**Product**

A SCARA screw fastening cell: a four-axis arm with a screwdriving head, working beside two screw presenters on one deck.

**Who needs it**

Makers of small electrical devices who drive M3 screws by hand and want a station that drops into an existing conveyor machine.

**Targets**

- 100 cells a year.
- Arm reach 600 mm; payload 6 kg, head included; vertical travel at least 180 mm.
- ISO 7045 M3 x 10 pan-head screws, driven 8 mm deep and tightened to 1 N m.
- One screw every 8 s, pickup included.
- Repeatability within ±0.05 mm. Pallets stop only to ±1 mm, so the cell must find each hole.
- Parts up to 40 mm high stand round each screw and leave a free diameter of 9 mm.
- The head must not sink when power fails.
- The arm's own wiring is replaced on site without soldering.

**What it fits**

- Frame: two rows of five M8 threads, 225 mm apart in the row, rows 721 mm apart. Fixed parts stay within 1,150 x 850 mm. The frame carries 190 kg.
- Pallet: 420 x 260 x 10 mm, underside level with the frame's top. Its centre stops 250 mm in front of the front row and 38 mm right of that row's middle thread. Screws lie 60 and 160 mm to each side of centre, 90 mm in front and behind.
- Presenters: 168 wide, 232 deep, 180 mm high; pickup 94 mm up and 16 mm behind the front.
- Air at 5 bar. Controller, amplifiers, valves and vacuum source sit in the customer's cabinet below.
- The deck also needs a resting place for a hand screwdriver and a lid over the customer's flat wiring.

**Maker**

A small automation builder with a few fitters. Dedicated tooling must be rare and simple.

The designer's answer:

## Heights and distances

With the shoulder axis 325 mm right of the frame's middle thread and 138 mm behind the front row, the farthest pallet screw is 654 mm away. The farther presenter's pickup is 681 mm away. The bit stands 147 mm off the quill, so a straight arm carries it to 600 + 147 = 747 mm.

On a 15 mm riser and the 20 mm deck, the pickup is 129 mm above the frame. The pallet's top is at 10 mm. That difference of 119 mm, plus room to clear, fits a 200 mm lift.

The arm stands on a 211 mm pedestal. Lowered for a pickup, the nozzle's tip then rises to 179 mm above the frame at most; without the pedestal it would stay 32 mm below the frame's top.

## Choices that shape the cell

| Question | Chosen | Rejected, and why |
|---|---|---|
| Lift and roll | Ball screw spline, both motors fixed in the outer arm | Roll motor on a lifting carriage: its 0.65 kg comes out of the 6 kg payload and moves from 79 to 275 mm off the elbow |
| Shoulder and elbow gears | Strain wave | Planetary with 1 arcmin of backlash: 600 x 0.00029 = 0.17 mm at the quill |
| Roll reduction, 12:1 | Two belt stages, 18:60 and 20:72 | One stage from 18 teeth needs 216 teeth, 206 mm across, in a nose 99 mm wide |
| Following the screw | Air slide | Lift held still on a sprung bit: the screw runs 8 mm, the spring gives 6 mm |
| Arm wiring | Conduit over the arm | Through the joints: the gears sit on solid 14 mm shafts, and thirteen lines fill a 27 mm bore |

## Shoulder and elbow

The links are 325 and 275 mm.

**Shoulder.** A 400 W motor gives 1.27 x 80 x 0.7 = 71 N m; the joint is rated at 70, with a peak of 157. Arm and full payload come to about 4.4 kg m², so the peak gives 36 rad/s², or 21 m/s² at the quill.

**Elbow.** A 200 W motor gives 0.64 x 50 x 0.7 = 22 N m, with a peak of 56. At about 1 kg m² that is 56 rad/s², or 15 m/s² at the quill.

Each gear's crossed-roller bearing is also the joint's bearing. A 75 N m overhang turns the pedestal's 120 x 5 mm tube by 75,000 x 182 / (210,000 x 4.85 million) = 0.000013 rad, which is 0.008 mm at 600 mm.

## One shaft that lifts and turns

The 20 mm quill has a 20 mm lead.

**Lift.** A 100 W motor through 32:48 gives 0.32 x 1.5 x 2π / 0.02 x 0.85 = 128 N. Payload and quill weigh 65 N. At 1,100 mm/s the motor turns at 4,950 rpm, just under its 5,000.

**Roll.** Another 100 W motor gives 3.5 N m, with a peak of 10. The head's weight lies off the quill, about 0.43 kg m. At 20 m/s² that asks for 8.6 N m, so the controller caps the quill there, and at 7 m/s² over a cycle (3.0 N m). The second belt pulls 10 / 0.0344 = 290 N and is 15 mm wide; the first is 9 mm.

Both motors have brakes. With only the lift nut held, the quill could still screw itself down.

## A driver that follows the screw

A 20 mm cylinder lowers the servo driver by up to 35 mm. At 3.2 bar it gives 264 mm² x 0.32 = 84 N, and the slide's weight brings this to about 100 N. That presses the bit's 22 to 157 N cushion by 3.5 of its 6 mm. With the screw seated, 3 mm of cylinder stroke remain.

A slim cylinder moves the vacuum nozzle 25 mm along the bit. The nozzle floats 10 mm on a 3 to 7 N spring, so it gives way on the work; driving uses 5.1 mm. A camera with a ring light finds the hole.

The valves of both cylinders come with the cell and sit in the cabinet. Each control valve springs to "up". A pilot-operated check valve, with a hand release for service, shuts the air into the line to the cylinder's lower port.

## Pieces

| Pieces | Material | Process and what it asks |
|---|---|---|
| Deck, 20 mm | S235 | Laser, jig-drilled; 25 mm would bring the cell to 196 kg |
| Pedestal | S235 | Laser and saw, welded, then faced and reamed in one set-up |
| Base, inner arm, outer chassis | A356 | Sand cast with draft, seats milled |
| Outer cover | ABS | Injection moulded; the one moulding tool |
| Keel cover | PA12 | Powder printed, no tool |
| Motor flange, nut plate, nut pulleys, collars, bearing cup | 6061 | Turned; the pulleys then hobbed |
| Countershaft | C45 | Turned, flat milled |
| Head plates | 6061 | Laser, then milled; pockets and windows save inertia |
| Quill clamp, driver block, nozzle holder | 6061 | Milled |
| Panels, trays, brackets | DC01, S235, 304 | Laser, some folded |
| Nozzle body, tube, tip | 303, 304, 420 | Turned; the tip hardened and ground |

Motors, reducers, ball screw spline, guides, cylinders, their valves, driver, camera and presenters are bought.

## Lines over the arm

Motor, encoder, brake, user and three air lines run in a 35 mm conduit from the base to a panel on the outer arm. Driver, camera and light leads are tied outside it and hang in a loop under the nose, so the quill can rise and turn.

The harness ends in keyed plugs. The lower ones latch on a tray that draws out with the rear connector panel; the upper ones sit under the user panel. Slit grommets let the finished harness be changed as one.

## Building and servicing

Presenters, pedestal and base go on the deck first, then the shoulder drive, inner arm and the bench-built outer arm. Covers and harness follow, and then the finished head. The quill enters from below and is drawn the same way to change a belt. A blade sets the shoulder's zero and a pin the elbow's, with the covers on.

## Check against the brief

| Target | Verdict |
|---|---|
| 100 a year | Met in tooling: one moulding tool, otherwise patterns and jigs. Whether a few fitters can build two cells a week isn't shown; their hours are to be worked out |
| 600 mm reach | Met: 325 + 275 |
| 6 kg payload | Met on the lift, 65 N against 128 N. The roll is worked for the head's 0.43 kg m, so any load beyond the head must hang close to the quill or slow the arm |
| 180 mm travel | Met: 200 mm |
| M3 driven 8 mm, 1 N m | Torque met, 1.2 N m rated; driving to be tested |
| 8 s a screw | To be tested; 16 turns at 1,000 rpm take 1 s |
| ±0.05 mm; finding holes | To be tested |
| 9 mm free, parts 40 mm high | Met in height: the next lowest piece is 54 mm above the tip. The 8 mm nozzle has only 0.5 mm a side, so its way in depends on the camera and is to be tested |
| Head stays up | Not yet met without air: the driver's slide and the nozzle stay up only while their cylinders keep their air. When power fails, the control valves spring to "up", and 264 x 0.5 = 132 N holds the slide's 16 N. If the air fails too, the check valves shut in what is there. The slide needs 16 / 264 = 0.06 N/mm², or 0.6 bar, and the nozzle less; how long the valves hold that is to be tested. The lift brake must hold 0.14 N m, which is to be tested |
| Wiring without soldering | Met: plugs and screwed earths |
| Frame threads | Met: two rows of five holes, 225 mm apart, rows 721 mm apart |
| 1,150 x 850 mm | Met: 1,015 x 745 |
| 190 kg | Met by estimate: 167 kg |
| All screws and pickups | Met by distance; the roll each one needs is to be worked through, and head clearance over the presenters to be tested |
| Hand tool rest, wiring lid | Met: a tray of 72 x 200 x 46 mm and a lid of 300 x 286 x 18 mm |

Weak spots; the elbow's stop must change before release, and the others are still open:

- The head's cylinders stand beside the outer arm, so software limits roll to 175°. Every pickup and pallet screw must be worked through within that range.
- A full-speed run into the shoulder stop carries ½ x 4.4 x 6.54² = 94 J. Over an assumed 5 mm, 4 in the buffer's urethane and 1 in flexing parts, that is 19 kN on average, and the buffer is renewed afterwards. The urethane is only 4 mm thick and can't give all of it, so the real force is higher. The stop's travel, its M12 screw and stud, their threads and the shoulder's bearing must be worked out for it before release.
- The elbow's M8 stop bears the drive's peak, 56 / 0.066 = 850 N, but not a full-speed crash; that need is missed. A broken stop lets the head swing out of its range, so pegs and buffers must be sized for ½ x 1 x 10.5² = 55 J. Only 10 mm lies between the arms, so whether such pegs fit, and whether the elbow's bearing takes the blow, is still to be checked.
- The quill's stop collars hold by friction, each with an estimated 4.2 kN against 3.7 kN. If a lone upper one slipped off, the head could drop, so a second one stands on it, for a hold of 2 x 4.2 = 8.4 kN. This is to be tested.
- The check valves sit in the cabinet, so a tube that comes off lets the driver's slide sink by up to 35 mm, or the nozzle by 25 mm. Check valves right at the cylinders' lower ports would prevent it; whether they fit there must be settled first.
- The conduit passes the inner arm by only a few millimetres at the ends of shoulder travel. Its length and path must be set so that it can't rub there.

The model doesn't have the elbow's stronger stop yet: it still has the M8 one. It also leaves out the cylinders' control and check valves, which sit in the cabinet.

design.py (build123d, millimetres) builds the pieces and their assembly, and ends with product, the parts list, where each made piece names the folder of its shop programs. Its other words: bodies: what moves as one, the first standing still; joins: how the copies of a body hold; joints: a tree, each at 0 in the pose drawn; stops: copies that meet at the end of a range; couples: gears, screws, belts and cables; springs: their two ends; cables: drawn only; order: each copy with the way it comes from, and how far; show: about six seconds of the product at work; stands: false if it is held, hung or bolted down; mounted: what a wall, door or bench holds; yearly: how many are made in a year; spec: the ratings, loads, sizes and flows of such a product; drives: what moves each axis; tools: tool points with their payload; unit: two parts of one bought reducer or screw; tolerances: datums, sizes and fits that matter, by piece. Part 1 of 6:

FILE: design.py
"""Screw fastening cell: a 600 mm, 6 kg SCARA with a servo screwdriving head, on a deck with two screw presenters."""
import math
from functools import cache
from typing import NamedTuple

from build123d import *


# ---------------------------------------------------------------- axes
INNER_LENGTH, OUTER_LENGTH = 325, 275
INNER_HEADING, ELBOW_ANGLE, HEAD_HEADING = 189, 27, 5
J1_LIMIT, J2_LIMIT, J4_LIMIT, OVERTRAVEL = 132, 150, 360, 3
LIFT_UP, LIFT_DOWN, LIFT_OVERTRAVEL = 70, 130, 3  # the working stroke, and how far past each end of it a collar meets its buffer
LIFT_TOP, LIFT_BOTTOM = LIFT_UP + LIFT_OVERTRAVEL, -LIFT_DOWN - LIFT_OVERTRAVEL
DRIVER_STROKE, NOZZLE_STROKE = 35, 25
CUSHION, NOZZLE_FLOAT, RECESS = 6, 10, 1.6  # travel of the sprung bit chuck and of the sprung nozzle, and how far the bit sinks into an ISO 7045 M3 head

# ---------------------------------------------------------------- screws and fits
PITCH = {3: 0.5, 4: 0.7, 5: 0.8, 6: 1, 8: 1.25, 12: 1.75}
TAP_DRILL = {3: 2.5, 4: 3.3, 5: 4.2, 6: 5, 8: 6.8, 12: 10.2}
CLEARANCE = {3: 3.4, 4: 4.5, 5: 5.5, 6: 6.6, 8: 9}
CAP_HEAD = {3: 5.5, 4: 7, 5: 8.5, 6: 10, 8: 13, 12: 18}
HEX_KEY = {3: 2.5, 4: 3, 5: 4, 6: 5, 8: 6, 12: 10}
COUNTERBORE = {3: 6, 4: 8, 5: 10, 6: 11}
DRILL_POINT = 118
LEAD_IN = 0.5  # chamfer on bores, spigots and shaft ends
PILOT_PLAY, FLANGE_PLAY = 0.04, 0.16  # off the diameter of every spigot, and of the motor flange's
RUNNING = 0.05  # a side, inside bought units
DRAFT = math.tan(math.radians(1.1))
UP, DOWN, LEFT, RIGHT, FRONT, BACK = (0, 0, 1), (0, 0, -1), (-1, 0, 0), (1, 0, 0), (0, -1, 0), (0, 1, 0)

# ---------------------------------------------------------------- deck and what stands on it
DECK_X, DECK_Y, DECK_T = (-835, 180), (-150, 595), 20
DECK_BOLT_X, DECK_BOLT_PITCH, DECK_BOLT_EDGE, DECK_BOLT_GRIP = -775, 225, 12, 15  # grip: in the cell's frame
DECK_PORT, PRESENTER_PORT, DECK_PORT_D, DECK_GROMMET_BORE = (70, 312), (-570, 165), 56, 48
DECK_BOND = (84, 250)  # earth screw
PRESENTER_X, PRESENTER_Y = (-673, -466), -123
PRESENTER_W, PRESENTER_L, PRESENTER_H, PRESENTER_STEP = 168, 232, 180, (72, 94)  # step: depth, height
PICKUP_Y = 28  # behind the presenter's front
RISER_T, FENCE_T, FENCE_H, FENCE_SET_Z = 15, 5, 34, 27
PRESENTER_PLAY, SIDE_SET_Y = 1, (-60, 60)  # set screws push each presenter against its inner fence
RISER_W, RISER_L = PRESENTER_W + PRESENTER_PLAY, PRESENTER_L + PRESENTER_PLAY
END_FENCE_X, SIDE_FENCE_Y, FENCE_SET_X, RISER_BOLT_Y = (-72, -25, 25, 72), (-80, 80), (-48, 48), (-70, 70)
TRAY_AT, TRAY_W, TRAY_L, TRAY_H, TRAY_LIP, TRAY_NOTCH = (-174, 12), 72, 200, 46, 14, (24, 13)  # notch: width, its foot
HATCH_AT, HATCH_W, HATCH_L, HATCH_H, HATCH_PORT_D = (-215, 363), 300, 286, 18, 34
HATCH_PORTS, HATCH_HOLE_EDGE = [(75, 95), (75, -95)], 12
THIN_T, THIN_R, CORNER_RELIEF = 1.5, 1.5, 4  # folded sheet
PALLET_AT, PALLET_SIZE, PALLET_HOLES = (-287, -388), (420, 260, 10), [(x, y) for x in (-160, -60, 60, 160) for y in (-90, 90)]

# ---------------------------------------------------------------- pedestal
PEDESTAL_Y, PEDESTAL_T, PEDESTAL_W, PEDESTAL_H = 20, 15, 200, 211
PEDESTAL_FOOT_L, PEDESTAL_TOP_L, PEDESTAL_CORNER = 192, 208, 4
COLUMN_W, COLUMN_WALL, COLUMN_R, COLUMN_VENT = 120, 5, 10, (4, 12, 78)  # vent: diameter, y, z
PEDESTAL_TOP_T = PEDESTAL_T - 1  # faced after welding
COLUMN_H = PEDESTAL_H - PEDESTAL_T - PEDESTAL_TOP_T
PEDESTAL_BOLTS, PEDESTAL_SLOT = [(x, y) for x in (-71, 71) for y in (-73, 73)], (32, 11)
VENT_D, HOLD_DOWN_PAD, HOLD_DOWNS = 30, 40, [(0, -9), (0, 9)]  # two tie rods hold the weldment while it is faced

# ---------------------------------------------------------------- base (z from its underside)
FOOT_W, FOOT_Y, FOOT_T, FOOT_R = 170, (-66, 108), 9, 5
FOOT_BOLTS, FOOT_DOWELS, DOWEL_D = [(x, y) for x in (-75, 75) for y in (-49, 91)], [(-53, -50), (53, -50)], 6
BASE_R, BASE_WALL, BASE_REAR, BOX_H, BASE_H, BOX_TAPER = 64.5, 6, 146, 149, 167, 3  # taper: degrees toward the rear
BAND_R, BAND_BLEND, FOOT_BLEND = 65, 6, 3
FOOT_RELIEF, FOOT_RELIEF_H = (124, 10), 1.5  # a slot along the underside of the foot's front edge: length, width
SILL_Y, SILL_T, BASE_BOND = 116, 8, (0, 126)  # a floor shuts the base where it overhangs the pedestal, and takes its earth screw
ZERO_SLOT, ZERO_SLOT_H = (4, 2.5), 8  # J1's slots for mastering: width, depth
ZERO_PIN_D, ZERO_PIN_AT, ZERO_PIN_SEAT, ZERO_PIN_WELL = 5, (-56, 0), 10, (8, 36)  # J2's pin goes up through the inner arm into the chassis; well: diameter, depth
BOX_ROOF, REAR_WALL, BASE_RIM_T, BASE_BORE = 10, 9, 14, 104
WINDOW_W, WINDOW_Z, WINDOW_R = 80, (SILL_T, 133), 9
PANEL_W, PANEL_Z, PANEL_T = 104, (3, 141), 3
PANEL_SCREWS = [(x, z) for x in (-46, 46) for z in (14, 74, 134)]
CONDUIT_Y, CONDUIT_D, CONDUIT_PORT, FITTING_THREAD, FITTING_BORE, FITTING_H, FITTING_IN = 114, 35, 44, 32, 27, 28, 10
CONDUIT_PLATE, CONDUIT_SCREWS = (84, 54), [(x, y) for x in (-34, 34) for y in (-13, 13)]
CAST_STOCK, CAST_FILLET = 2.5, 3

POWER_D, SIGNAL_D, LEAD_D, EARTH_D, USER_CABLE_D, AIR_D, THIN_AIR_D = 4.5, 4, 3, 2.4, 5.6, 6, 4  # cables and tubes
J1_POWER_D, EARTH_WASHER_T = 6.5, 0.5
# what runs in the conduit: diameter, and radius and angle of its place
HARNESS = {"J2 power": (POWER_D, 9.8, 280), "J3 power": (POWER_D, 9.8, 190), "J4 power": (POWER_D, 9.8, 235), "brake": (LEAD_D, 9.8, 150), "user": (USER_CABLE_D, 9.8, 325),
           "air 1": (AIR_D, 9.8, 15), "air 2": (AIR_D, 9.8, 60), "air 3": (AIR_D, 9.8, 105),
           "button": (LEAD_D, 3.5, 135), "J2 encoder": (SIGNAL_D, 3.5, 315), "J3 encoder": (SIGNAL_D, 3.5, 225), "J4 encoder": (SIGNAL_D, 3.5, 45), "earth": (EARTH_D, 0, 0)}
GROMMET_T, GROMMET_SLIT = 8, 0.2

# connector panel, as (x, z)
POWER_SOCKET, POWER_THREAD, SIGNAL_SOCKET, SIGNAL_THREAD, SOCKET_FLAT = (-19, 112), 28, (22, 116), 20, 1
BASE_UNIONS = [(x, 85) for x in (-24, 0, 24)]
UNION_THREAD, UNION_AF, UNION_NUT_T = 12, 14, 4  # compact bulkhead union for 6 mm tube, M12 x 1
BASE_DSUB, EARTH_STUD, BATTERY_AT, BATTERY_SCREW_X = (-16, 68), (28, 68), (0, 50), 34
DSUB_CUT, DSUB_SHELL, DSUB_FLANGE, DSUB_SCREWS = (28.5, 12), (27.5, 10.7), (39.2, 12.5, 1), 33.3  # D-sub shell size A, 15 poles (IEC 60807)
# a tray on the panel's inside carries the encoder board and the sockets of the arm's harness, as (x, y from the panel)
PLUG_TRAY_Z, PLUG_TRAY_W, PLUG_TRAY_L, PLUG_TRAY_H, PLUG_TRAY_R, PLUG_TRAY_SCREWS = 18, 76, 100, 22, 4, [(x, 15) for x in (-28, 28)]  # screws: x, z in its flange
BASE_POWER_AT, BASE_SIGNAL_AT = (16, 77), (-16, 77)
BOARD_AT, BOARD_SIZE, BOARD_T, BOARD_GAP = (0, 32), (74, 40), 1.6, 8
BOARD_HOLES = [(x, y) for x in (-33, 33) for y in (-16, 16)]


class Motor(NamedTuple):
    frame: float
    length: float  # flange face to the encoder
    flange: float
    pilot: float
    spigot: float  # height of the pilot
    circle: float
    screw: int
    shaft: float
    reach: float  # of the shaft
    encoder: float


class Stop(NamedTuple):
    radius: float
    screw: int  # its head meets the buffer
    screw_length: float
    buffer: float
    height: float
    stud: int
    stud_length: float


class Reducer(NamedTuple):
    outside: float
    spline: float  # outside of the circular spline
    cup: float  # outside of the flexspline
    height: float
    inner_circle: float
    outer_circle: float
    screw: int
    inner_seal: float  # bores of the two O-rings
    outer_seal: float
    ratio: int


# ---------------------------------------------------------------- drives of J1 and J2
J1_MOTOR = Motor(60, 82, 6.5, 50, 3, 70, 5, 14, 30, 24)  # 60 mm servo frame, 400 W
J2_MOTOR = Motor(60, 62, 6.5, 50, 3, 70, 5, 14, 30, 24)  # 60 mm servo frame, 200 W
ARM_MOTOR = Motor(40, 50, 5, 30, 2.5, 46, 4, 8, 25, 18)  # 40 mm servo frame, 100 W
BRAKE_H = 28
J1_GEAR = Reducer(110, 85, 62, 34, 77, 102, 4, 66, 92, 80)  # hat-type strain-wave unit, size 25
J2_GEAR = Reducer(90, 70, 50.6, 28.5, 62, 84, 3, 54, 75, 50)  # the same, size 20
J1_STOP, J2_STOP, STOP_BOSS_D = Stop(80, 12, 20, 26, 12, 12, 24), Stop(66, 8, 10, 12, 8.5, 8, 8), 30
SPLINE_SCREWS, GEAR_SCREWS, GEAR_STEP, GEAR_PILOT, MOTOR_DECK_T = 16, 12, 3.5, 1.5, 16  # screws: in the circular spline, and in the output ring
WAVE_Z, WAVE_HUB_TOP, KEY_W, KEY_L, KEY_SEAT = (2, 12), 14.5, 5, 10, 4  # DIN 6885 key 5 x 5
PULLEY_KEY_W, PULLEY_KEY_SEAT, PULLEY_KEY_Z = 2, 2.8, 17  # DIN 6885 key 2 x 2
LIFT_HUB_H, PULLEY_SPACER = 5, (8.2, 10.5, 5)  # the lift motor's pulley is clamped between this spacer (bore, outside, length) and an end screw
SEAL_CORD, SEAL_DEPTH, SEAL_WIDTH = 1, 0.8, 1.4
MOTOR_SEAL_D = J1_MOTOR.pilot + 2 * SEAL_WIDTH  # rebate for the O-ring round a motor's pilot
SHAFT_SPACER_BORE, SHAFT_SPACER_D, SHAFT_SPACER_L = J1_MOTOR.shaft + 0.3, 17, MOTOR_DECK_T + WAVE_Z[0] - J1_MOTOR.spigot
FLANGE_T, FLANGE_CIRCLE, FLANGE_SCREWS = 10, 119, 8

# ---------------------------------------------------------------- inner arm (z from its underside, x from J1)
INNER_GAP, INNER_T, INNER_R1, INNER_R2, INNER_EDGE = 4, 51, 60, 52, 2
INNER_WALL, INNER_ROOF, RIB_T, RIB_X = 7, 8, 6, (133, 200)
INNER_RELIEF_D, ELBOW_POCKET_D, ELBOW_POCKET_H = 84, 92, 35
INNER_SUNK, JACK_SCREWS = 6.5, 4
STOP_LUG, ZERO_BOSS_D = (96, 26), 18  # in the middle rib, round J1's stop screw (its end, width) and J2's pin hole
INNER_SEAT = J1_GEAR.height - GEAR_PILOT - INNER_GAP
ARM_GAP = 10

# ---------------------------------------------------------------- outer arm (z from its underside, x from J2)
CHASSIS_H, CHASSIS_W, NOSE_R = 56, 55, 49.5  # W: half width at the rear
TAIL_X, TAIL_W, HAUNCH_X, TAIL_R = -63, 31, -20, 10
CHASSIS_WALL, FLOOR_T, FLOOR_SKIM, DECK_FRONT, ELBOW_ROOM_D = 5.5, 8, 1.5, 53, 94
J2_FACE = J2_GEAR.height - GEAR_STEP - ARM_GAP
J2_DECK = J2_FACE + MOTOR_DECK_T
DECK_PADS = [(0, 70, 70), (-39, 34, 46)]  # x, length, width of the seats of motor and harness bracket
PAD_R, SPOT_D = 8.5, 14
CHASSIS_BOND, BOND_SPOT_D = (0, -41), 10  # earth screw
COVER_INSET, COVER_WALL, COVER_TOP, COVER_DRAFT, TAIL_LEAN, TAIL_ROUND = 1, 3, 179, 1.2, 2, 9
CHIMNEY_R, CHIMNEY_TOP, CHIMNEY_WALL, CHIMNEY_BLEND = 23.5, 154, 2.5, [(23.5, 124), (26, 115), (32, 106)]  # blend: radius, z
# x, crease (y, z), its step, crown (y, z)
COVER_ROWS = [(-65, 50, 154, 3, 38, 178), (0, 50, 157, 3, 38, 178), (90, 48, 157, 3, 36, 178), (125, 46, 155, 3, 30, 178), (158, 43, 151, 3, 20, 173),
              (198, 38, 143, 2, 10, 158), (227, 35, 130, 1, 6, 141), (250, 34, 116, 0.4, 5, 125), (OUTER_LENGTH, 33, 107, 0.4, 5, 115)]
COVER_SCREWS, COVER_SCREW_GRIP, COVER_BOSS_D = [(218, -42.5), (218, 42.5)], 14, 14
INSERT_D, INSERT_BOSS_D = 5, 9  # M4 heat-set inserts
USER_X, USER_W, USER_OPENING = (-36, 117), 64, ((-23, 110), 44)
USER_SCREWS = [(x, y) for x in (-27, 66, 104) for y in (-27, 27)]
USER_DSUB, BRAKE_BUTTON, BUTTON_THREAD, USER_UNIONS = (45, 12), (79, 12), 12, [(79, -12), (100, -12), (100, 12)]
USER_EARTH, PANEL_SPACER = (45, -12), (3.2, 5)  # the panel's earth stud, and the sleeves that take its screws' load past the cover (bore, outside)
BRACKET_X, BRACKET_T, BRACKET_FOOT, BRACKET_W, BRACKET_TOP_W, BRACKET_WIDEN = -36, 3, -54, 38, 62, (96, 126)
BRACKET_SCREWS = [(-47.5, y) for y in (-12, 12)]
ROOF_Z = COVER_TOP - 4
ARM_BATTERY_Z = 100  # a second cell, behind the bracket's upright
# the harness plugs into two sockets on the bracket's upright, just under the user panel
ARM_SOCKET_Y, ARM_SOCKET_Z, ARM_SOCKET_EARS, ARM_SOCKET_T, ARM_PLUG_L, ARM_PLUG_IN = 15, 147, 32, 12, 12, 7
ARM_POWER, ARM_SIGNAL = (26, 22), (20, 20)  # width, height
ARM_LATCH_W, ARM_CATCH = 5, [(0, -4), (0.7, -4), (0, -1)]  # profiles from the upper edge of a socket's mouth: up, out
ARM_LATCH = [(-1, 11), (2, 11), (2, -6.5), (0.8, -6.5), (0.1, -5), (0.1, -4), (0.8, -4), (0.8, 8), (-1, 8)]
FILTER_AT, FILTER_WAY, FILTER_L, TUBE_GRIP = (186, 84, 96), (50, 10, -13), 52, 12
VACUUM_TUBE_TURN, VACUUM_TUBE_RUN, VACUUM_TUBE_R = (126, 62, 244), 46, 24
# z, x of the tip, radius of the tip, radius at the quill
KEEL_ROWS = [(0, 139, 22, 44), (-8, 153, 22, 41), (-15, 166, 21, 36), (-22, 178, 18, 29)]
KEEL_SOLE = [(130, -11), (240, -19), (275, -23)]  # x, z
KEEL_WALL, KEEL_NECK_R, KEEL_NECK_Z, KEEL_SCREWS, KEEL_GRIP = 2.5, 27, -39, [(154, 0), (232, -22), (232, 22)], 4

# quill and its two nuts: ball screw spline 20 x 20
QUILL_D, QUILL_BORE, QUILL_LEAD, QUILL_END, QUILL_L, QUILL_FLAT = 20, 14, 20, -168, 474, (9, 30)  # flat: from the axis, length
NUT_RING_D, NUT_FLANGE_D, NUT_CIRCLE, NUT_SCREWS, NUT_SPIGOT = 56, 72, 64, 6, 24
SPLINE_RING, SPLINE_BODY, SPLINE_BODY_D, SPLINE_FLANGE_T = (-14, 15), (-36, 24), 43, 7
SCREW_RING, SCREW_BODY, SCREW_BODY_D, SCREW_FLANGE_T = (58, 92), (54, 116), 40, 6
NUT_PLATE_D, NUT_PLATE_T, NUT_WELL_D, NUT_PLATE_SPIGOT = 89, 8, 73, 2
NUT_POST_CIRCLE, NUT_POST_ANGLES, NUT_POST_D = 81, (50, 105, 255, 310), 11
COLLAR_D, COLLAR_T, COLLAR_SCREW_X, COLLAR_SEAT, SLIT = 39, 12, 13.5, 6, 1.5
BUFFER_RING_D, LOWER_BUFFER_T = 36, 15

# belt drives, 3GT
BELT_PITCH, BELT_LINE, BELT_T, BELT_W, ROLL_BELT_W = 3, 0.38, 1.2, 9, 15
GROOVE_DEPTH, GROOVE_R, GROOVE_MOUTH, TIP_R = 1.2, 0.9, 2.05, 0.25  # the 3GT tooth is 1.14 high, with a crown of R0.85
ROLL_MOTOR_X, LIFT_MOTOR_X, COUNTER_X = 79, 133, 190
PINION_TEETH, COUNTER_TEETH, COUNTER_PINION_TEETH, ROLL_TEETH, LIFT_PINION_TEETH, LIFT_TEETH = 18, 60, 20, 72, 32, 48
TOOTH_W, ROLL_TOOTH_W, PULLEY_T, PULLEY_FLANGE, PULLEY_HUB_H = BELT_W + 2, ROLL_BELT_W + 2, 12, 1, 7
FIRST_BELT_Z, ROLL_BELT_Z, LIFT_BELT_Z = 17.5, SPLINE_BODY[1] + ROLL_TOOTH_W / 2, 48  # their middles
ROLL_PULLEY_CIRCLE, LIFT_PULLEY_CIRCLE, PULLEY_SCREWS = 34, 32, 6
MOTOR_PLATE, MOTOR_PLATE_T, TENSION_TRAVEL, PULL_EYES, PULL_EYE_D = (46, 88), 4, 4, [(-17, y) for y in (-26, 26)], 4
POST_AF, POST_SCREW, ROLL_POST_H, LIFT_POST_H, POSTS = 8, 5, 25, 50, [(x, y) for x in (-14, 14) for y in (-37, 37)]
COUNTER_D, COUNTER_FLAT, COUNTER_TOP, COUNTER_HEAD = 10, 4, 41.5, (13, 2)
BEARING_D, BEARING_W, BEARING_SPACE, BEARING_RING = 26, 8, 7, 14.8  # bearing 6000
CUP_D, CUP_FLANGE_D, CUP_FLATS, CUP_FLANGE_T, CUP_LIP, CUP_THROAT = 31, 52, 36, 6, 1.5, 22
CUP_SCREWS = [(x, y) for x in (-18, 18) for y in (-10, 10)]
CUP_TOP, CUP_LID_T = 2 * BEARING_W + BEARING_SPACE - CUP_FLANGE_T, 2

# ---------------------------------------------------------------- head (x, y from the quill, z from the back plate's lower edge)
CLAMP_Z, CLAMP_H, CLAMP_W, CLAMP_TAIL, CLAMP_SCREW_Y = 66, 32, 44, 26, 17
CLAMP_BOLTS = [(x, CLAMP_Z + z) for x in (-14, 14) for z in (8, 24)]
BACK_X, BACK_Y, BACK_T, BACK_H, BACK_CORNER = (-90, 84), -68, 10, 208, 9
BACK_FACE = BACK_Y - BACK_T
# pockets in its rear lighten the back plate, and leave lands for clamp, rail, camera and saddle: xs of each column, and zs of its pockets
BACK_POCKETS = {(-85, -43): [(5, 62), (66, 122), (149, 189)], (-21, 22): [(5, 48), (112, 189)], (26, 79): [(5, 28), (70, 134), (138, 203)]}
BACK_POCKET_H, BACK_POCKET_R = 8, 6.5
BIT_X, BIT_Y = -32, -143
RAIL_Z, RAIL_SCREW_Z, CARRIAGE_Z = (25, 205), (40, 65, 140, 190), (102.5, 165)  # MGN12 rail with two MGN12C blocks
CARRIAGE_HOLES = [(x, z) for x in (-10, 10) for z in (-7.5, 7.5)]
SLIDE_Y, SLIDE_T, SLIDE_W, SLIDE_Z, TONGUE_W, TONGUE_Z = BACK_FACE - 13, 8, 68, (20, 198), 28, -46
SLIDE_FACE = SLIDE_Y - SLIDE_T
SLIDE_WINDOWS, SLIDE_WINDOW_R = [((-62, -48), (124, 190)), ((-16, -2), (88, 180))], 5.5  # xs, zs; they lighten the slide plate beside its carriages
SMALL_RAIL_Z, SMALL_RAIL_SCREW_Z, SMALL_CARRIAGE_Z = (-46, 22), (-32, -12, 8), -29  # MGN9 rail, tapped from behind, with an MGN9C block
SMALL_CARRIAGE_HOLES = [(x, z) for x in (-7.5, 7.5) for z in (-5, 5)]
SMALL_RAIL_W, SMALL_CARRIAGE_W, SMALL_GUIDE_H, GUIDE_GROOVE, GROOVE_END = 9, 20, 10, 1, 4  # rail and block each lie in a groove this deep
GROOVE_ROOM = 0.3  # beside rail and block, which are pushed against their grooves' left flanks as they are screwed down
SMALL_RAIL_Y = SLIDE_FACE + GUIDE_GROOVE
BLOCK_Z, BLOCK_FRONT, BLOCK_BORE, BLOCK_CORNER = (27, 60), -166, 24, 2
BLOCK_PAD = (14, 16, 7)  # under each front corner: width, depth, height
BLOCK_BOLTS = [(BIT_X + x, z) for x in (-16, 16) for z in (35, 52)]
BLOCK_DOWELS, BLOCK_DOWEL, DOWEL_POSITION = [(BIT_X + x, sum(BLOCK_Z) / 2) for x in (-16, 16)], (4, 12), 0.02  # position: the zone of each reamed hole
FLOAT_ROOM, FLOAT_ROOM_R = [((-47, -12), (-162, -91)), ((-24, 10), (-122, -91))], 5.5  # xs, ys under the block, into which the holder's arm and ear rise
BLOCK_HOLLOW, BLOCK_ROOF = [((-51, -13), (-162, -116)), ((-62, -2), (-150, -136)), ((-42, -22), (-128, -103))], 5  # xs, ys of the pockets that lighten it from below, between its screws
DRIVER_W, DRIVER_D, DRIVER_LEVELS, DRIVER_BOLTS = 64, 42, (14, 143, 149), [(x, y) for x in (-26, 26) for y in (-15, 15)]
DRIVER_SIDE_SCREWS = (82, 93)
CHUCK_D, CHUCK_Z, CHUCK_H, CHUCK_KEY_D, BIT_D, BIT_L = 14, 31, 7, 4, 4, 150  # 4 mm round shank; the chuck's key goes in through the block
STEM_D, STEM_TOP, DRIVE_PIN_D, DRIVE_PIN_Z = 9, 55, 3, 50  # the chuck slides in the driver's spindle
HOLDER_Z, HOLDER_X, HOLDER_Y, HOLDER_FRONT, HOLDER_FOOT, HOLDER_LEG = (-16, -6), (-46, -13), SMALL_RAIL_Y - SMALL_GUIDE_H + GUIDE_GROOVE, -156, -41, 8.5
HOLDER_EAR, HOLDER_SCREW_X = (1, -101, -117), -19  # ear: its end, rear and front
NOZZLE_NECK, NOZZLE_BODY_D, NOZZLE_FLATS, NOZZLE_BODY_H, NOZZLE_PORT_Z = 12, 18, 16, 18, -7
TUBE_D, TUBE_BORE, TUBE_SEAT, TUBE_PORT_D, TUBE_PLAY, NOZZLE_TIP = 8, 5, 16, 4, 0.03, -130  # play: off the tube's end, and off the tip's pilot
SEAT_D, SEAT_H, GUIDE_D, TIP_L, TIP_EDGE = 5.7, 1.5, 4.2, 8, 0.3  # seat for an ISO 7045 M3 head
TIP_PILOT, TIP_THREAD, TIP_RUN_OUT = (6.4, 3), (6, 0.5, 4), 1  # pilot: diameter, length; thread: size, pitch, length
BIT_Z = (NOZZLE_TIP + NOZZLE_STROKE + SEAT_H, NOZZLE_TIP + NOZZLE_STROKE + SEAT_H + BIT_L)  # with the nozzle up, the bit's point just reaches the top of the seated screw's head
BUSH_D, BUSH_L, BUSH_FLOAT, BUSH_THROAT, RETAINER = 8, 4, 0.5, 5.2, (5.3, 10, 1)  # float: to each side
TOP_SADDLE_X, REAR_SADDLE_AT, SADDLE_TIE_X, SADDLE_FOOT = -14, (-68, 130), 10, 3  # hold the cables on the back plate's top edge and rear, clear of the arm's nose
BRACKET_PLATE_T, BRACKET_FRONT = 4, -120
MAIN_BRACKET_X, MAIN_BRACKET_SCREW_X, SMALL_BRACKET_X, SMALL_BRACKET_SCREW_X = (-92, -26), (-58, -34), (-23, 3), (-18, -4)
LUG_Z, LUG_X, LUG_T, LUG_LEG, LUG_FOOT, LUG_SCREW_Z = (110, 120), (-85, -56), 15, 10, 78, (86, 102)
FLOAT_Z, FLOAT_D, ROD_END, PUSH_ROD_TOP, PUSH_ROD_D = (135, 164), 24, 156, 155, 8
PUSH_ROD_FLATS, SPRING_GUIDE_D, SHOULDER_D, SHOULDER_THREAD, EAR_HOLE_D = (7, 8), 6, 4, (3, 7), 5  # flats: across, long; thread: size, length
CAMERA_X, CAMERA_Y, CAMERA_W, CAMERA_Z = 73, -117.5, 29, (48, 92)  # 29 mm C-mount camera
CAMERA_PLATE_X, CAMERA_PLATE_Z, CAMERA_PLATE_T, CAMERA_WINDOW = (42, 96), (-16, 109), 8, ((50, 88), (-6, 28))
CAMERA_PLATE_SCREWS = [(x, z) for x in (52, 76) for z in (37, 50)]
CRADLE_W, CRADLE_Z, CAP_T, CRADLE_GAP = 48, (61, 93), 6, 0.5
CAP_SCREWS, CRADLE_SCREWS = [(CAMERA_X + x, z) for x in (-19.5, 19.5) for z in (68, 86)], [(CAMERA_X + x, 77) for x in (-9, 9)]
LIGHT_D, LIGHT_BORE, LIGHT_H, LIGHT_PLATE_T, LIGHT_CIRCLE, LIGHT_HANGERS = 80, 46, 20, 3, 66, (-8, 8)


class AirCylinder(NamedTuple):
    at: tuple
    bore: float
    barrel: float
    cap: float
    rod: float
    nose: tuple  # thread, pitch, length
    levels: tuple  # tops of the front cap, barrel, rear cap, rear nut and neck
    ports: tuple  # heights
    port: tuple  # thread, pitch, depth
    side: int  # of ports and switch
    switch: float
    nut: tuple  # stroke nut: diameter, length
    tail: float  # top of the rod


class Spring(NamedTuple):
    wire: float
    outside: float
    coils: int
    free: float
    fitted: float


CUSHION_SPRING, NOZZLE_SPRING = Spring(1.6, 8.8, 8, 26, 25), Spring(0.6, 7.6, 10, 28, 20)  # 22 to 157 N on the bit, 3 to 7 N on the nozzle
PISTON_L = 14  # its magnet is in the middle, and stands at the switch when the rod is drawn in
MAIN_CYLINDER = AirCylinder((-77, -106, BACK_H + BRACKET_PLATE_T), 20, 22, 29, 8, (22, 1.5, 12), (18, 135, 154, 163, 166), (9, 146), (10, 1, 4), -1, 114, (19, 41), 284)
SMALL_CYLINDER = AirCylinder((-6, -110, SLIDE_Z[1] + BRACKET_PLATE_T), 16, 17.4, 18, 5, (10, 1, 8), (12, 114, 128, 133, 139), (7, 120), (5, 0.8, 3), 1, 94, (11, 32), 177)


# ================================================================ features
class Bore(NamedTuple):
    """A hole from its mouth, along a direction. thread: its M size; head, sunk: counterbore; cone: countersink."""
    at: tuple
    along: tuple
    d: float
    depth: float
    thread: int = 0
    blind: bool = False
    head: float = 0
    sunk: float = 0
    cone: float = 0
    reamed: bool = False

    @property
    def drilled(self):
        """Depth of the drill's full diameter."""
        return self.depth + (2.5 * PITCH[self.thread] if self.thread and self.blind else 0)


def plain(d, spots, along, depth, **more):
    return [Bore(tuple(p), along, d, depth, **more) for p in spots]


def cleared(m, spots, along, depth, sunk=0):
    return plain(CLEARANCE[m], spots, along, depth, head=COUNTERBORE[m] if sunk else 0, sunk=sunk)


def countersunk(m, spots, along, depth):
    return plain(CLEARANCE[m], spots, along, depth, cone=round(2.24 * m + 0.04, 1))


def tapped(m, spots, along, depth, blind=True):
    return plain(TAP_DRILL[m], spots, along, depth, thread=m, blind=blind)


def polar(radius, angle, centre=(0, 0)):
    return (centre[0] + radius * math.cos(math.radians(angle)), centre[1] + radius * math.sin(math.radians(angle)))


def ring(circle, count, start=0, centre=(0, 0)):
    return [polar(circle / 2, start + k * 360 / count, centre) for k in range(count)]


def moved(spots, du, dv=0):
    return [(u + du, v + dv) for u, v in spots]


def at_z(spots, z):
    return [(x, y, z) for x, y in spots]


def at_y(spots, y):
    return [(x, y, z) for x, z in spots]


def drill(holes):
    """Takes the holes out of the part being built."""
    steps = [[], [], []]
    for h in holes:
        mouth = Plane(h.at, z_dir=h.along)
        r, point = h.d / 2, h.d / 2 / math.tan(math.radians(DRILL_POINT / 2))
        lead = 0 if h.blind else 0.01
        steps[0].append(Solid.make_cylinder((h.thread or h.d) / 2, h.depth + 2 * lead, mouth.offset(-lead)))
        if h.blind and h.thread:
            steps[1].append(Solid.make_cylinder(r, h.drilled, mouth))
        if h.blind:
            steps[2].append(Solid.make_cone(r, 0, point, mouth.offset(h.drilled)))
        if h.sunk:
            steps[1].append(Solid.make_cylinder(h.head / 2, h.sunk, mouth))
        if h.cone:
            steps[1].append(Solid.make_cone(h.cone / 2, r / 2, h.cone / 2 - r / 2, mouth))
    for tools in filter(None, steps):
        add(tools, mode=Mode.SUBTRACT)


def block(xs, ys, zs, mode=Mode.ADD):
    with Locations((min(xs), min(ys), min(zs))):
        Box(abs(xs[1] - xs[0]), abs(ys[1] - ys[0]), abs(zs[1] - zs[0]), align=Align.MIN, mode=mode)


def span(width, middle=0):
    return (middle - width / 2, middle + width / 2)


def disc(d, z0, z1, spots=((0, 0),), mode=Mode.ADD):
    with Locations(*at_z(spots, (z0 + z1) / 2)):
        Cylinder(d / 2, abs(z1 - z0), mode=mode)


def taper(d0, d1, z0, z1, spots=((0, 0),), mode=Mode.ADD):
    with Locations(*at_z(spots, (z0 + z1) / 2)):
        Cone(d0 / 2, d1 / 2, z1 - z0, mode=mode)


def peg(d, start, along, length, mode=Mode.ADD):
    add(Solid.make_cylinder(d / 2, length, Plane(start, z_dir=along)), mode=mode)


def outline(corners, radii=None):
    """A polygon; radii: {index of a corner: its radius}."""
    with BuildSketch() as sketch:
        Polygon(*corners, align=None)
        for k, radius in (radii or {}).items():
            fillet(sketch.vertices().sort_by_distance((*corners[k], 0))[0], radius)
    return sketch.sketch


def oblong(xs, ys, radius=0, bevel=0):
    with BuildSketch() as sketch:
        with Locations((sum(xs) / 2, sum(ys) / 2)):
            Rectangle(abs(xs[1] - xs[0]), abs(ys[1] - ys[0]))
        if radius:
            fillet(sketch.vertices(), radius)
        if bevel:
            chamfer(sketch.vertices(), bevel)
    return sketch.sketch


def slots(spots, length, width, angle=0):
    with BuildSketch() as sketch:
        with Locations(*spots):
            SlotOverall(length, width, rotation=angle)
    return sketch.sketch


def hexagon(across_flats):
    with BuildSketch() as sketch:
        RegularPolygon(across_flats / 2, 6, major_radius=False)
    return sketch.sketch


def link(x1, r1, x2, r2):
    """Two circles on the x axis and the tangents that join them."""
    angle = math.degrees(math.acos((r1 - r2) / (x2 - x1)))
    a, b, c, d = polar(r1, angle, (x1, 0)), polar(r1, -angle, (x1, 0)), polar(r2, -angle, (x2, 0)), polar(r2, angle, (x2, 0))
    with BuildSketch() as sketch:
        with BuildLine():
            ThreePointArc(a, (x1 - r1, 0), b)
            Line(b, c)
            ThreePointArc(c, (x2 + r2, 0), d)
            Line(d, a)
        make_face()
    return sketch.sketch


def folded(corners, thickness, radius):
    """The section of a strip that is folded along a middle line."""
    with BuildSketch() as sketch:
        with BuildLine():
            FilletPolyline(*corners, radius=radius + thickness / 2)
        trace(line_width=thickness)
    return sketch.sketch


def prism(sketch, z0, z1, mode=Mode.ADD):
    extrude(Pos(0, 0, z0) * sketch, z1 - z0, dir=UP, mode=mode)


def prism_y(sketch, y0, y1, mode=Mode.ADD):
    """A sketch in (x, z), from y0 to y1."""
    extrude(Plane.XZ.offset(-y0) * sketch, y1 - y0, dir=BACK, mode=mode)


def prism_x(sketch, x0, x1, mode=Mode.ADD):
    """A sketch in (y, z), from x0 to x1."""
    extrude(Plane.YZ.offset(x0) * sketch, x1 - x0, dir=RIGHT, mode=mode)


def drafted(lower, z0, upper, z1, mode=Mode.ADD):
    loft([Pos(0, 0, z0) * lower.face(), Pos(0, 0, z1) * upper.face()], ruled=True, mode=mode)


def turned(profile, mode=Mode.ADD):
    """A profile of (radius, z), about the z axis."""
    revolve(Plane.XZ * outline(profile), Axis.Z, mode=mode)


def domed(d0, d1, z0, z1, spot=(0, 0)):
    """A drafted plug of sand with a rounded top edge."""
    add(Pos(*spot) * Solid.revolve((Plane.XZ * outline([(0, z0), (d0 / 2, z0), (d1 / 2, z1), (0, z1)], {2: CAST_FILLET})).face(), 360, Axis.Z))


def bush_profile(bore, outside, z0, z1, edge=LEAD_IN):
    r, big = bore / 2, outside / 2
    return [(r, z0 + edge), (r + edge, z0), (big - edge, z0), (big, z0 + edge), (big, z1 - edge), (big - edge, z1), (r + edge, z1), (r, z1 - edge)]


def mouth(d, z, way, centre=(0, 0)):
    """The lead-in of a bore that opens at z; way: 1 if it opens upward."""
    sizes = (d, d + 2 * LEAD_IN) if way > 0 else (d + 2 * LEAD_IN, d)
    taper(*sizes, min(z, z - way * LEAD_IN), max(z, z - way * LEAD_IN), [centre], Mode.SUBTRACT)


def smooth_rows(rows, count):
    """Rows at even steps of their first size, on curves through the given rows that never overshoot them."""
    rates = [[(v - u) / (b[0] - a[0]) for u, v in zip(a, b)] for a, b in zip(rows, rows[1:])]
    slopes = [rates[0], *([2 * p * q / (p + q) if p * q > 0 else 0 for p, q in zip(a, b)] for a, b in zip(rates, rates[1:])), rates[-1]]
    out = []
    for i in range(count):
        x = rows[0][0] + (rows[-1][0] - rows[0][0]) * i / (count - 1)
        k = max(j for j in range(len(rows) - 1) if rows[j][0] <= x)
        h = rows[k + 1][0] - rows[k][0]
        t = (x - rows[k][0]) / h
        out.append([(1 + 2 * t) * (1 - t) ** 2 * a + t * (1 - t) ** 2 * h * p + t * t * (3 - 2 * t) * b + t * t * (t - 1) * h * q for a, b, p, q in zip(rows[k], rows[k + 1], slopes[k], slopes[k + 1])])
    return out


def stop_angle(limit, stop):
    """Where a buffer stands that the stop screw meets just past the working range."""
    return limit + OVERTRAVEL + 2 * math.degrees(math.asin((stop.buffer + CAP_HEAD[stop.screw]) / 4 / stop.radius))


def pulley_d(teeth):
    return teeth * BELT_PITCH / math.pi - 2 * BELT_LINE


@cache
def toothed(teeth):
    """A 3GT pulley's outline: grooves with a round floor, flared flanks and rounded tips."""
    r = pulley_d(teeth) / 2
    floor, lip = r - GROOVE_DEPTH + GROOVE_R, (math.sqrt(r * r - GROOVE_MOUTH ** 2 / 4), GROOVE_MOUTH / 2)
    flank = math.atan2(lip[1], lip[0] - floor) + math.acos(GROOVE_R / math.dist(lip, (floor, 0)))
    side = polar(GROOVE_R, math.degrees(flank), (floor, 0))
    beyond = tuple(2 * a - b for a, b in zip(lip, side))
    with BuildSketch() as groove:
        with BuildLine():
            ThreePointArc(side, (r - GROOVE_DEPTH, 0), (side[0], -side[1]))
            Polyline((side[0], -side[1]), (beyond[0], -beyond[1]), beyond, side)
        make_face()
    with BuildSketch() as sketch:
        Circle(r)
        with PolarLocations(0, teeth):
            add(groove.sketch, mode=Mode.SUBTRACT)
        fillet([v for v in sketch.vertices() if math.hypot(v.X, v.Y) > r - 0.01], TIP_R)
    return sketch.sketch


def zero_slot(radius, angle):
    """A setting blade lies in the slots of base and inner arm when J1 is at zero."""
    width, depth = ZERO_SLOT
    return slots([polar(radius - depth + 2 * width, angle)], 4 * width, width, angle)


# ================================================================ deck, pedestal and fixtures
RISERS_AT = [(x, PRESENTER_Y + PRESENTER_L / 2) for x in PRESENTER_X]
RISER_BOLTS = [(0, y) for y in RISER_BOLT_Y]
DECK_HOLES = [  # the frame's screws are countersunk, not counterbored
    *countersunk(8, [(DECK_BOLT_X + k * DECK_BOLT_PITCH, y, DECK_T) for k in range(5) for y in (DECK_Y[0] + DECK_BOLT_EDGE, DECK_Y[1] - DECK_BOLT_EDGE)], DOWN, DECK_T),
    *tapped(8, at_z(moved(PEDESTAL_BOLTS, 0, PEDESTAL_Y), DECK_T), DOWN, DECK_T, blind=False),
    *tapped(6, at_z([p for at in RISERS_AT for p in moved(RISER_BOLTS, *at)], DECK_T), DOWN, 13),
    *tapped(4, at_z([DECK_BOND], DECK_T), DOWN, 9)]


@cache
def make_deck():
    with BuildPart() as deck:
        prism(oblong(DECK_X, DECK_Y, 3), 0, DECK_T)
        disc(DECK_PORT_D, 0, DECK_T, [DECK_PORT, PRESENTER_PORT], Mode.SUBTRACT)
        drill(DECK_HOLES)
    return deck.part


@cache
def make_pedestal_foot():
    with BuildPart() as foot:
        prism(oblong(span(PEDESTAL_W), span(PEDESTAL_FOOT_L), bevel=PEDESTAL_CORNER), 0, PEDESTAL_T)
        prism(slots(PEDESTAL_BOLTS, *PEDESTAL_SLOT), 0, PEDESTAL_T, Mode.SUBTRACT)
        disc(VENT_D, 0, PEDESTAL_T, mode=Mode.SUBTRACT)
    return foot.part


COLUMN_HOLES = plain(COLUMN_VENT[0], [(-COLUMN_W / 2, *COLUMN_VENT[1:])], RIGHT, COLUMN_WALL)


@cache
def make_pedestal_column():
    with BuildPart() as column:
        prism(oblong(span(COLUMN_W), span(COLUMN_W), COLUMN_R), 0, COLUMN_H)
        prism(oblong(span(COLUMN_W - 2 * COLUMN_WALL), span(COLUMN_W - 2 * COLUMN_WALL), COLUMN_R - COLUMN_WALL), 0, COLUMN_H, Mode.SUBTRACT)
        drill(COLUMN_HOLES)
    return column.part


PEDESTAL_DOWELS = moved(FOOT_DOWELS, 0, -PEDESTAL_Y)
PEDESTAL_TOP_HOLES = [*tapped(8, at_z(moved(FOOT_BOLTS, 0, -PEDESTAL_Y), PEDESTAL_TOP_T), DOWN, PEDESTAL_TOP_T, blind=False),
                      *plain(DOWEL_D, at_z(PEDESTAL_DOWELS, PEDESTAL_TOP_T), DOWN, PEDESTAL_TOP_T, reamed=True)]
HOLD_DOWN_HOLES = cleared(6, at_z(HOLD_DOWNS, PEDESTAL_T), DOWN, PEDESTAL_T)


@cache
def make_pedestal_top():
    with BuildPart() as top:
        prism(oblong(span(PEDESTAL_W), span(PEDESTAL_TOP_L), bevel=PEDESTAL_CORNER), 0, PEDESTAL_TOP_T)
        block(span(HOLD_DOWN_PAD), span(HOLD_DOWN_PAD), (0, PEDESTAL_T))
        drill(PEDESTAL_TOP_HOLES + HOLD_DOWN_HOLES)
    return top.part


RISER_HOLES = [
    *countersunk(6, at_z(RISER_BOLTS, RISER_T), DOWN, RISER_T),
    *[h for s in (-1, 1) for h in tapped(4, [(x, s * RISER_L / 2, RISER_T / 2) for x in END_FENCE_X], (0, -s, 0), 9)],
    *[h for s in (-1, 1) for h in tapped(4, [(s * RISER_W / 2, y, RISER_T / 2) for y in SIDE_FENCE_Y], (-s, 0, 0), 9)]]


@cache
def make_riser():
    with BuildPart() as riser:
        block(span(RISER_W), span(RISER_L), (0, RISER_T))
        drill(RISER_HOLES)
    return riser.part

END_FENCE_HOLES = [*countersunk(4, [(x, RISER_T / 2, FENCE_T) for x in END_FENCE_X], DOWN, FENCE_T),
                   *tapped(4, [(x, FENCE_SET_Z, FENCE_T) for x in FENCE_SET_X], DOWN, FENCE_T, blind=False)]
SIDE_FENCE_HOLES = [*countersunk(4, [(y, RISER_T / 2, FENCE_T) for y in SIDE_FENCE_Y], DOWN, FENCE_T),
                    *tapped(4, [(y, FENCE_SET_Z, FENCE_T) for y in SIDE_SET_Y], DOWN, FENCE_T, blind=False)]


@cache
def make_end_fence():
    with BuildPart() as fence:
        block(span(RISER_W + 2 * FENCE_T), (0, FENCE_H), (0, FENCE_T))
        drill(END_FENCE_HOLES)
    return fence.part


@cache
def make_side_fence():
    with BuildPart() as fence:
        block(span(RISER_L), (0, FENCE_H), (0, FENCE_T))
        drill(SIDE_FENCE_HOLES)
    return fence.part


TRAY_SLOTS, TRAY_SLOT, TRAY_SLOT_EDGE = (12, TRAY_W - 15), (14, 4.5), 5.5
TRAY_END_W, TRAY_CORNER = TRAY_W - CORNER_RELIEF, 4


@cache
def make_holder_tray():
    """A folded stainless holder: floor, one long wall, and two end walls with slotted lips; the front one has a U notch."""
    half, top = THIN_T / 2, TRAY_H - THIN_T / 2
    with BuildPart() as tray:
        prism_x(folded([(-TRAY_LIP, top), (half, top), (half, half), (TRAY_L - half, half), (TRAY_L - half, top), (TRAY_L + TRAY_LIP, top)], THIN_T, THIN_R), 0, TRAY_END_W)
        prism(oblong((0, TRAY_END_W), (-TRAY_LIP, TRAY_L + TRAY_LIP), TRAY_CORNER), 0, TRAY_H, Mode.INTERSECT)
        prism_y(folded([(TRAY_W / 2, half), (TRAY_W - half, half), (TRAY_W - half, TRAY_H)], THIN_T, THIN_R), CORNER_RELIEF, TRAY_L - CORNER_RELIEF)
        prism_y(slots([(TRAY_END_W / 2, TRAY_NOTCH[1] + TRAY_H)], 2 * TRAY_H, TRAY_NOTCH[0], 90), -TRAY_LIP, THIN_T, Mode.SUBTRACT)
        prism(slots([(x, y) for x in TRAY_SLOTS for y in (TRAY_SLOT_EDGE - TRAY_LIP, TRAY_L + TRAY_LIP - TRAY_SLOT_EDGE)], *TRAY_SLOT), TRAY_H - THIN_T, TRAY_H, Mode.SUBTRACT)
    return tray.part


HATCH_HOLES = [(x * (HATCH_W / 2 - HATCH_HOLE_EDGE), y * (HATCH_L / 2 - HATCH_HOLE_EDGE)) for x in (-1, 1) for y in (-1, 1)]


@cache
def make_flat_box():
    """A shallow sheet lid with four skirts."""
    top, w, l = HATCH_H - THIN_T / 2, (HATCH_W - THIN_T) / 2, (HATCH_L - THIN_T) / 2
    with BuildPart() as lid:
        prism_y(folded([(-w, 0), (-w, top), (w, top), (w, 0)], THIN_T, THIN_R), *span(HATCH_L - 2 * CORNER_RELIEF))
        prism_x(folded([(-l, 0), (-l, top), (l, top), (l, 0)], THIN_T, THIN_R), *span(HATCH_W - 2 * CORNER_RELIEF))
        disc(HATCH_PORT_D, 0, HATCH_H, HATCH_PORTS, Mode.SUBTRACT)
        disc(CLEARANCE[6], 0, HATCH_H, HATCH_HOLES, Mode.SUBTRACT)
    return lid.part


# ================================================================ base
J1_STOP_ANGLES = [270 + s * stop_angle(J1_LIMIT, J1_STOP) for s in (-1, 1)]
J1_BUFFERS = [polar(J1_STOP.radius, angle) for angle in J1_STOP_ANGLES]
FLANGE_SPOTS = ring(FLANGE_CIRCLE, FLANGE_SCREWS, 22.5)
BASE_FOOT_HOLES = [*cleared(8, at_z(FOOT_BOLTS, 0), UP, FOOT_T), *plain(DOWEL_D, at_z(FOOT_DOWELS, 0), UP, FOOT_T, reamed=True),
                   *tapped(4, at_z([BASE_BOND], 0), UP, SILL_T, blind=False)]
BASE_TOP_HOLES = [*tapped(4, at_z(FLANGE_SPOTS, BASE_H), DOWN, 10),
                  *tapped(J1_STOP.stud, at_z(J1_BUFFERS, BASE_H), DOWN, BASE_H - BOX_H + BOX_ROOF, blind=False),
                  *tapped(4, at_z(moved(CONDUIT_SCREWS, 0, CONDUIT_Y), BOX_H), DOWN, BOX_ROOF, blind=False)]
BASE_REAR_HOLES = tapped(4, at_y(PANEL_SCREWS, BASE_REAR), FRONT, REAR_WALL + 3, blind=False)


def base_outline(half, rear):
    """Round in front, boxed behind."""
    x, y = polar(half, BOX_TAPER)
    corner = x - (rear - y) * math.tan(math.radians(BOX_TAPER))
    with BuildSketch() as sketch:
        with BuildLine():
            ThreePointArc((-x, y), (0, -half), (x, y))
            Polyline((x, y), (corner, rear), (-corner, rear), (-x, y))
        make_face()
        fillet(sketch.vertices().group_by(Axis.Y)[-1], 4)
    return sketch.sketch


def base_window():
    return oblong(span(WINDOW_W), WINDOW_Z, WINDOW_R)


@cache
def base_outside():
    """The base as it leaves the sand, with stock on the foot, the rim and the rear face."""
    low, top, rear = -CAST_STOCK, BASE_H + CAST_STOCK, BASE_REAR + 2
    grow = (FOOT_T - low) * DRAFT
    cove = [(FOOT_T - 1, FOOT_BLEND), (FOOT_T, FOOT_BLEND), (FOOT_T + 0.3 * FOOT_BLEND, 0.3 * FOOT_BLEND), (FOOT_T + 1.5 * FOOT_BLEND, -0.2)]
    with BuildPart() as blend:
        loft([Pos(0, 0, z) * base_outline(BASE_R - z * DRAFT + out, rear).face() for z, out in cove], ruled=True)
        drafted(oblong(span(FOOT_W), (FOOT_Y[0] + 0.3, FOOT_Y[1] - 0.3)), FOOT_T - 2, oblong(span(FOOT_W), (FOOT_Y[0] + 0.5, FOOT_Y[1] - 0.5)), FOOT_T + 2 * FOOT_BLEND, Mode.INTERSECT)
    with BuildPart() as base:
        drafted(base_outline(BASE_R - low * DRAFT, rear + (BOX_H - low) * DRAFT), low, base_outline(BASE_R - BOX_H * DRAFT, rear), BOX_H)
        drafted(oblong(span(FOOT_W + 2 * grow), (FOOT_Y[0] - grow, FOOT_Y[1] + grow), FOOT_R + grow), low, oblong(span(FOOT_W), FOOT_Y, FOOT_R), FOOT_T)
        add(blend.part)
        turned([(0, BOX_H - BAND_BLEND - 2), (BASE_R - 4, BOX_H - BAND_BLEND - 2), (BAND_R + (top - BOX_H) * DRAFT, BOX_H - 1), (BAND_R, top), (0, top)])
        for angle in J1_STOP_ANGLES:  # two bosses grow out of the band, and carry the buffers level with the stop screw's head
            boss = [slots([polar(J1_STOP.radius - STOP_BOSS_D / 3, angle)], 2 * STOP_BOSS_D / 3 + d, d, angle) for d in (STOP_BOSS_D + 2 * (top - BOX_H) * DRAFT, STOP_BOSS_D)]
            drafted(boss[0], BOX_H, boss[1], top)
    return base.part


@cache
def base_room():
    """The sand that stands in the base, which is open below"""
    low, roof, rim, inside = -CAST_STOCK, BOX_H - BOX_ROOF, BASE_H - BASE_RIM_T, BASE_R - BASE_WALL
    lean = (roof - low) * DRAFT
    with BuildPart() as room:
        drafted(base_outline(inside, BASE_REAR - REAR_WALL), low, base_outline(inside - lean, BASE_REAR - REAR_WALL - lean), roof)
        fillet(room.edges().group_by(Axis.Z)[-1], CAST_FILLET)
        domed(2 * inside - 6.3, 2 * inside - 7.5, roof - 2 * CAST_FILLET, rim)
        taper(BASE_BORE - 2 * CAST_STOCK + 1, BASE_BORE - 2 * CAST_STOCK, rim, BASE_H + CAST_STOCK)
        sill = [(SILL_Y, low), (BASE_REAR, low), (BASE_REAR, roof), (BASE_REAR - REAR_WALL, roof), (BASE_REAR - REAR_WALL, SILL_T), (SILL_Y + 0.5, SILL_T)]
        prism_x(outline(sill, {4: CAST_FILLET, 5: 2}), *span(2 * BASE_R), Mode.SUBTRACT)
    return room.part


@cache
def make_base():
    with BuildPart() as base:
        add(base_outside())
        add(base_room(), mode=Mode.SUBTRACT)
        block((-100, 100), (-100, BASE_REAR), (0, BASE_H), Mode.INTERSECT)
        disc(BASE_BORE, BASE_H - BASE_RIM_T, BASE_H, mode=Mode.SUBTRACT)
        mouth(BASE_BORE, BASE_H, 1)
        disc(CONDUIT_PORT, BOX_H - BOX_ROOF - CAST_FILLET, BOX_H, [(0, CONDUIT_Y)], Mode.SUBTRACT)
        prism_y(base_window(), BASE_REAR - REAR_WALL - 4, BASE_REAR, Mode.SUBTRACT)
        prism(slots([(0, FOOT_Y[0])], *FOOT_RELIEF), 0, FOOT_RELIEF_H, Mode.SUBTRACT)
        prism(zero_slot(BAND_R, 90), BASE_H - ZERO_SLOT_H, BASE_H, Mode.SUBTRACT)
        drill(BASE_FOOT_HOLES + BASE_TOP_HOLES + BASE_REAR_HOLES)
    return base.part


def dsub_spots(at):
    return moved([(-DSUB_SCREWS / 2, 0), (DSUB_SCREWS / 2, 0)], *at)


BATTERY_EARS = [(x, 0) for x in span(2 * BATTERY_SCREW_X)]
BATTERY_SPOTS, PLUG_TRAY_SPOTS = moved(BATTERY_EARS, *BATTERY_AT), moved(PLUG_TRAY_SCREWS, 0, PLUG_TRAY_Z)
CONNECTOR_PANEL_HOLES = [*tapped(3, at_z(dsub_spots(BASE_DSUB) + BATTERY_SPOTS, PANEL_T), DOWN, PANEL_T, blind=False),
                         *tapped(4, at_z([EARTH_STUD], PANEL_T), DOWN, PANEL_T, blind=False)]


def flatted(thread, play=0):
    """A socket's thread with the flat that keeps it from turning in the panel."""
    with BuildSketch() as sketch:
        Circle(thread / 2 + play)
        with Locations((0, thread - SOCKET_FLAT + play)):
            Rectangle(thread, thread, mode=Mode.SUBTRACT)
    return sketch.sketch


@cache
def make_connector_panel():
    """z = 0 is its outer face"""
    with BuildPart() as panel:
        prism(oblong(span(PANEL_W), PANEL_Z, 4), 0, PANEL_T)
        disc(CLEARANCE[4], 0, PANEL_T, PANEL_SCREWS + PLUG_TRAY_SPOTS, Mode.SUBTRACT)
        for spot, size in ((POWER_SOCKET, POWER_THREAD), (SIGNAL_SOCKET, SIGNAL_THREAD)):
            prism(Pos(*spot) * flatted(size, 0.2), 0, PANEL_T, Mode.SUBTRACT)
        disc(UNION_THREAD + 0.4, 0, PANEL_T, BASE_UNIONS, Mode.SUBTRACT)
        prism(oblong(span(DSUB_CUT[0], BASE_DSUB[0]), span(DSUB_CUT[1], BASE_DSUB[1]), 2), 0, PANEL_T, Mode.SUBTRACT)
        drill(CONNECTOR_PANEL_HOLES)
    return panel.part


STANDOFF_D, STANDOFF_SPOTS = 4.2, moved(BOARD_HOLES, *BOARD_AT)
BASE_SOCKET_SPOTS = [(x, y + ear) for x, y in (BASE_POWER_AT, BASE_SIGNAL_AT) for ear in span(ARM_SOCKET_EARS)]
PLUG_TRAY_HOLES = [*plain(STANDOFF_D, at_z(STANDOFF_SPOTS, PANEL_T), DOWN, PANEL_T), *tapped(3, at_z(BASE_SOCKET_SPOTS, PANEL_T), DOWN, PANEL_T, blind=False),
                   *tapped(4, at_y(PLUG_TRAY_SCREWS, 0), BACK, PANEL_T, blind=False)]


@cache
def make_plug_tray():
    """A folded shelf that comes out with the connector panel, so that the harness is plugged in outside the base"""
    half = PANEL_T / 2
    with BuildPart() as tray:
        prism_x(folded([(half, PLUG_TRAY_H), (half, half), (PLUG_TRAY_L, half)], PANEL_T, PANEL_T), *span(PLUG_TRAY_W))
        prism(oblong(span(PLUG_TRAY_W), span(2 * PLUG_TRAY_L), PLUG_TRAY_R), 0, PLUG_TRAY_H, Mode.INTERSECT)
        drill(PLUG_TRAY_HOLES)
    return tray.part


@cache
def make_conduit_plate():
    with BuildPart() as plate:
        prism(oblong(span(CONDUIT_PLATE[0]), span(CONDUIT_PLATE[1]), 4), 0, PANEL_T)
        disc(FITTING_THREAD + 0.4, 0, PANEL_T, mode=Mode.SUBTRACT)
        disc(CLEARANCE[4], 0, PANEL_T, CONDUIT_SCREWS, Mode.SUBTRACT)
    return plate.part


@cache
def make_encoder_board():
    """Shares 5 V and the battery out to the four encoders"""
    with BuildPart() as board:
        block(span(BOARD_SIZE[0]), span(BOARD_SIZE[1]), (0, BOARD_T))
        disc(3.2, 0, BOARD_T, BOARD_HOLES, Mode.SUBTRACT)
    return board.part


def motor_spots(motor):
    return ring(motor.circle, 4, 45)


def spline_spots(gear):
    return ring(gear.inner_circle, SPLINE_SCREWS, 180 / SPLINE_SCREWS)


FLANGE_SEAT = FLANGE_T - GEAR_PILOT
FLANGE_UNDER = FLANGE_SEAT - MOTOR_DECK_T
FLANGE_HOLES = [*cleared(4, at_z(FLANGE_SPOTS, FLANGE_T), DOWN, FLANGE_T, 4.5),
                *cleared(J1_GEAR.screw, at_z(spline_spots(J1_GEAR), FLANGE_UNDER), UP, MOTOR_DECK_T, 5),
                *tapped(J1_MOTOR.screw, at_z(motor_spots(J1_MOTOR), FLANGE_UNDER), UP, 9)]
FLANGE_SPIGOT_R, FLANGE_BORE_R, FLANGE_RECESS_R = (BASE_BORE - FLANGE_PLAY) / 2, J1_MOTOR.pilot / 2, J1_GEAR.spline / 2
FLANGE_PROFILE = [(MOTOR_SEAL_D / 2, FLANGE_UNDER + SEAL_DEPTH), (MOTOR_SEAL_D / 2, FLANGE_UNDER), (FLANGE_SPIGOT_R - LEAD_IN, FLANGE_UNDER), (FLANGE_SPIGOT_R, FLANGE_UNDER + LEAD_IN),
                  (FLANGE_SPIGOT_R, 0), (BAND_R, 0), (BAND_R, FLANGE_T - LEAD_IN), (BAND_R - LEAD_IN, FLANGE_T), (FLANGE_RECESS_R + LEAD_IN, FLANGE_T),
                  (FLANGE_RECESS_R, FLANGE_T - LEAD_IN), (FLANGE_RECESS_R, FLANGE_SEAT), (FLANGE_BORE_R, FLANGE_SEAT), (FLANGE_BORE_R, FLANGE_UNDER + SEAL_DEPTH)]


@cache
def make_motor_flange():
    """The bright ring on the base: the J1 motor hangs under it and the reducer stands on it."""
    with BuildPart() as flange:
        turned(FLANGE_PROFILE)
        drill(FLANGE_HOLES)
    return flange.part


# ================================================================ inner arm
ELBOW = (INNER_LENGTH, 0)
ELBOW_SEAT = INNER_T - GEAR_STEP
J2_BUFFERS = [polar(J2_STOP.radius, s * stop_angle(J2_LIMIT, J2_STOP), ELBOW) for s in (-1, 1)]
ZERO_PIN_SPOT = moved([ZERO_PIN_AT], *ELBOW)
SHOULDER_SPOTS, ELBOW_SPOTS = ring(J1_GEAR.outer_circle, GEAR_SCREWS), ring(J2_GEAR.outer_circle, GEAR_SCREWS, 0, ELBOW)
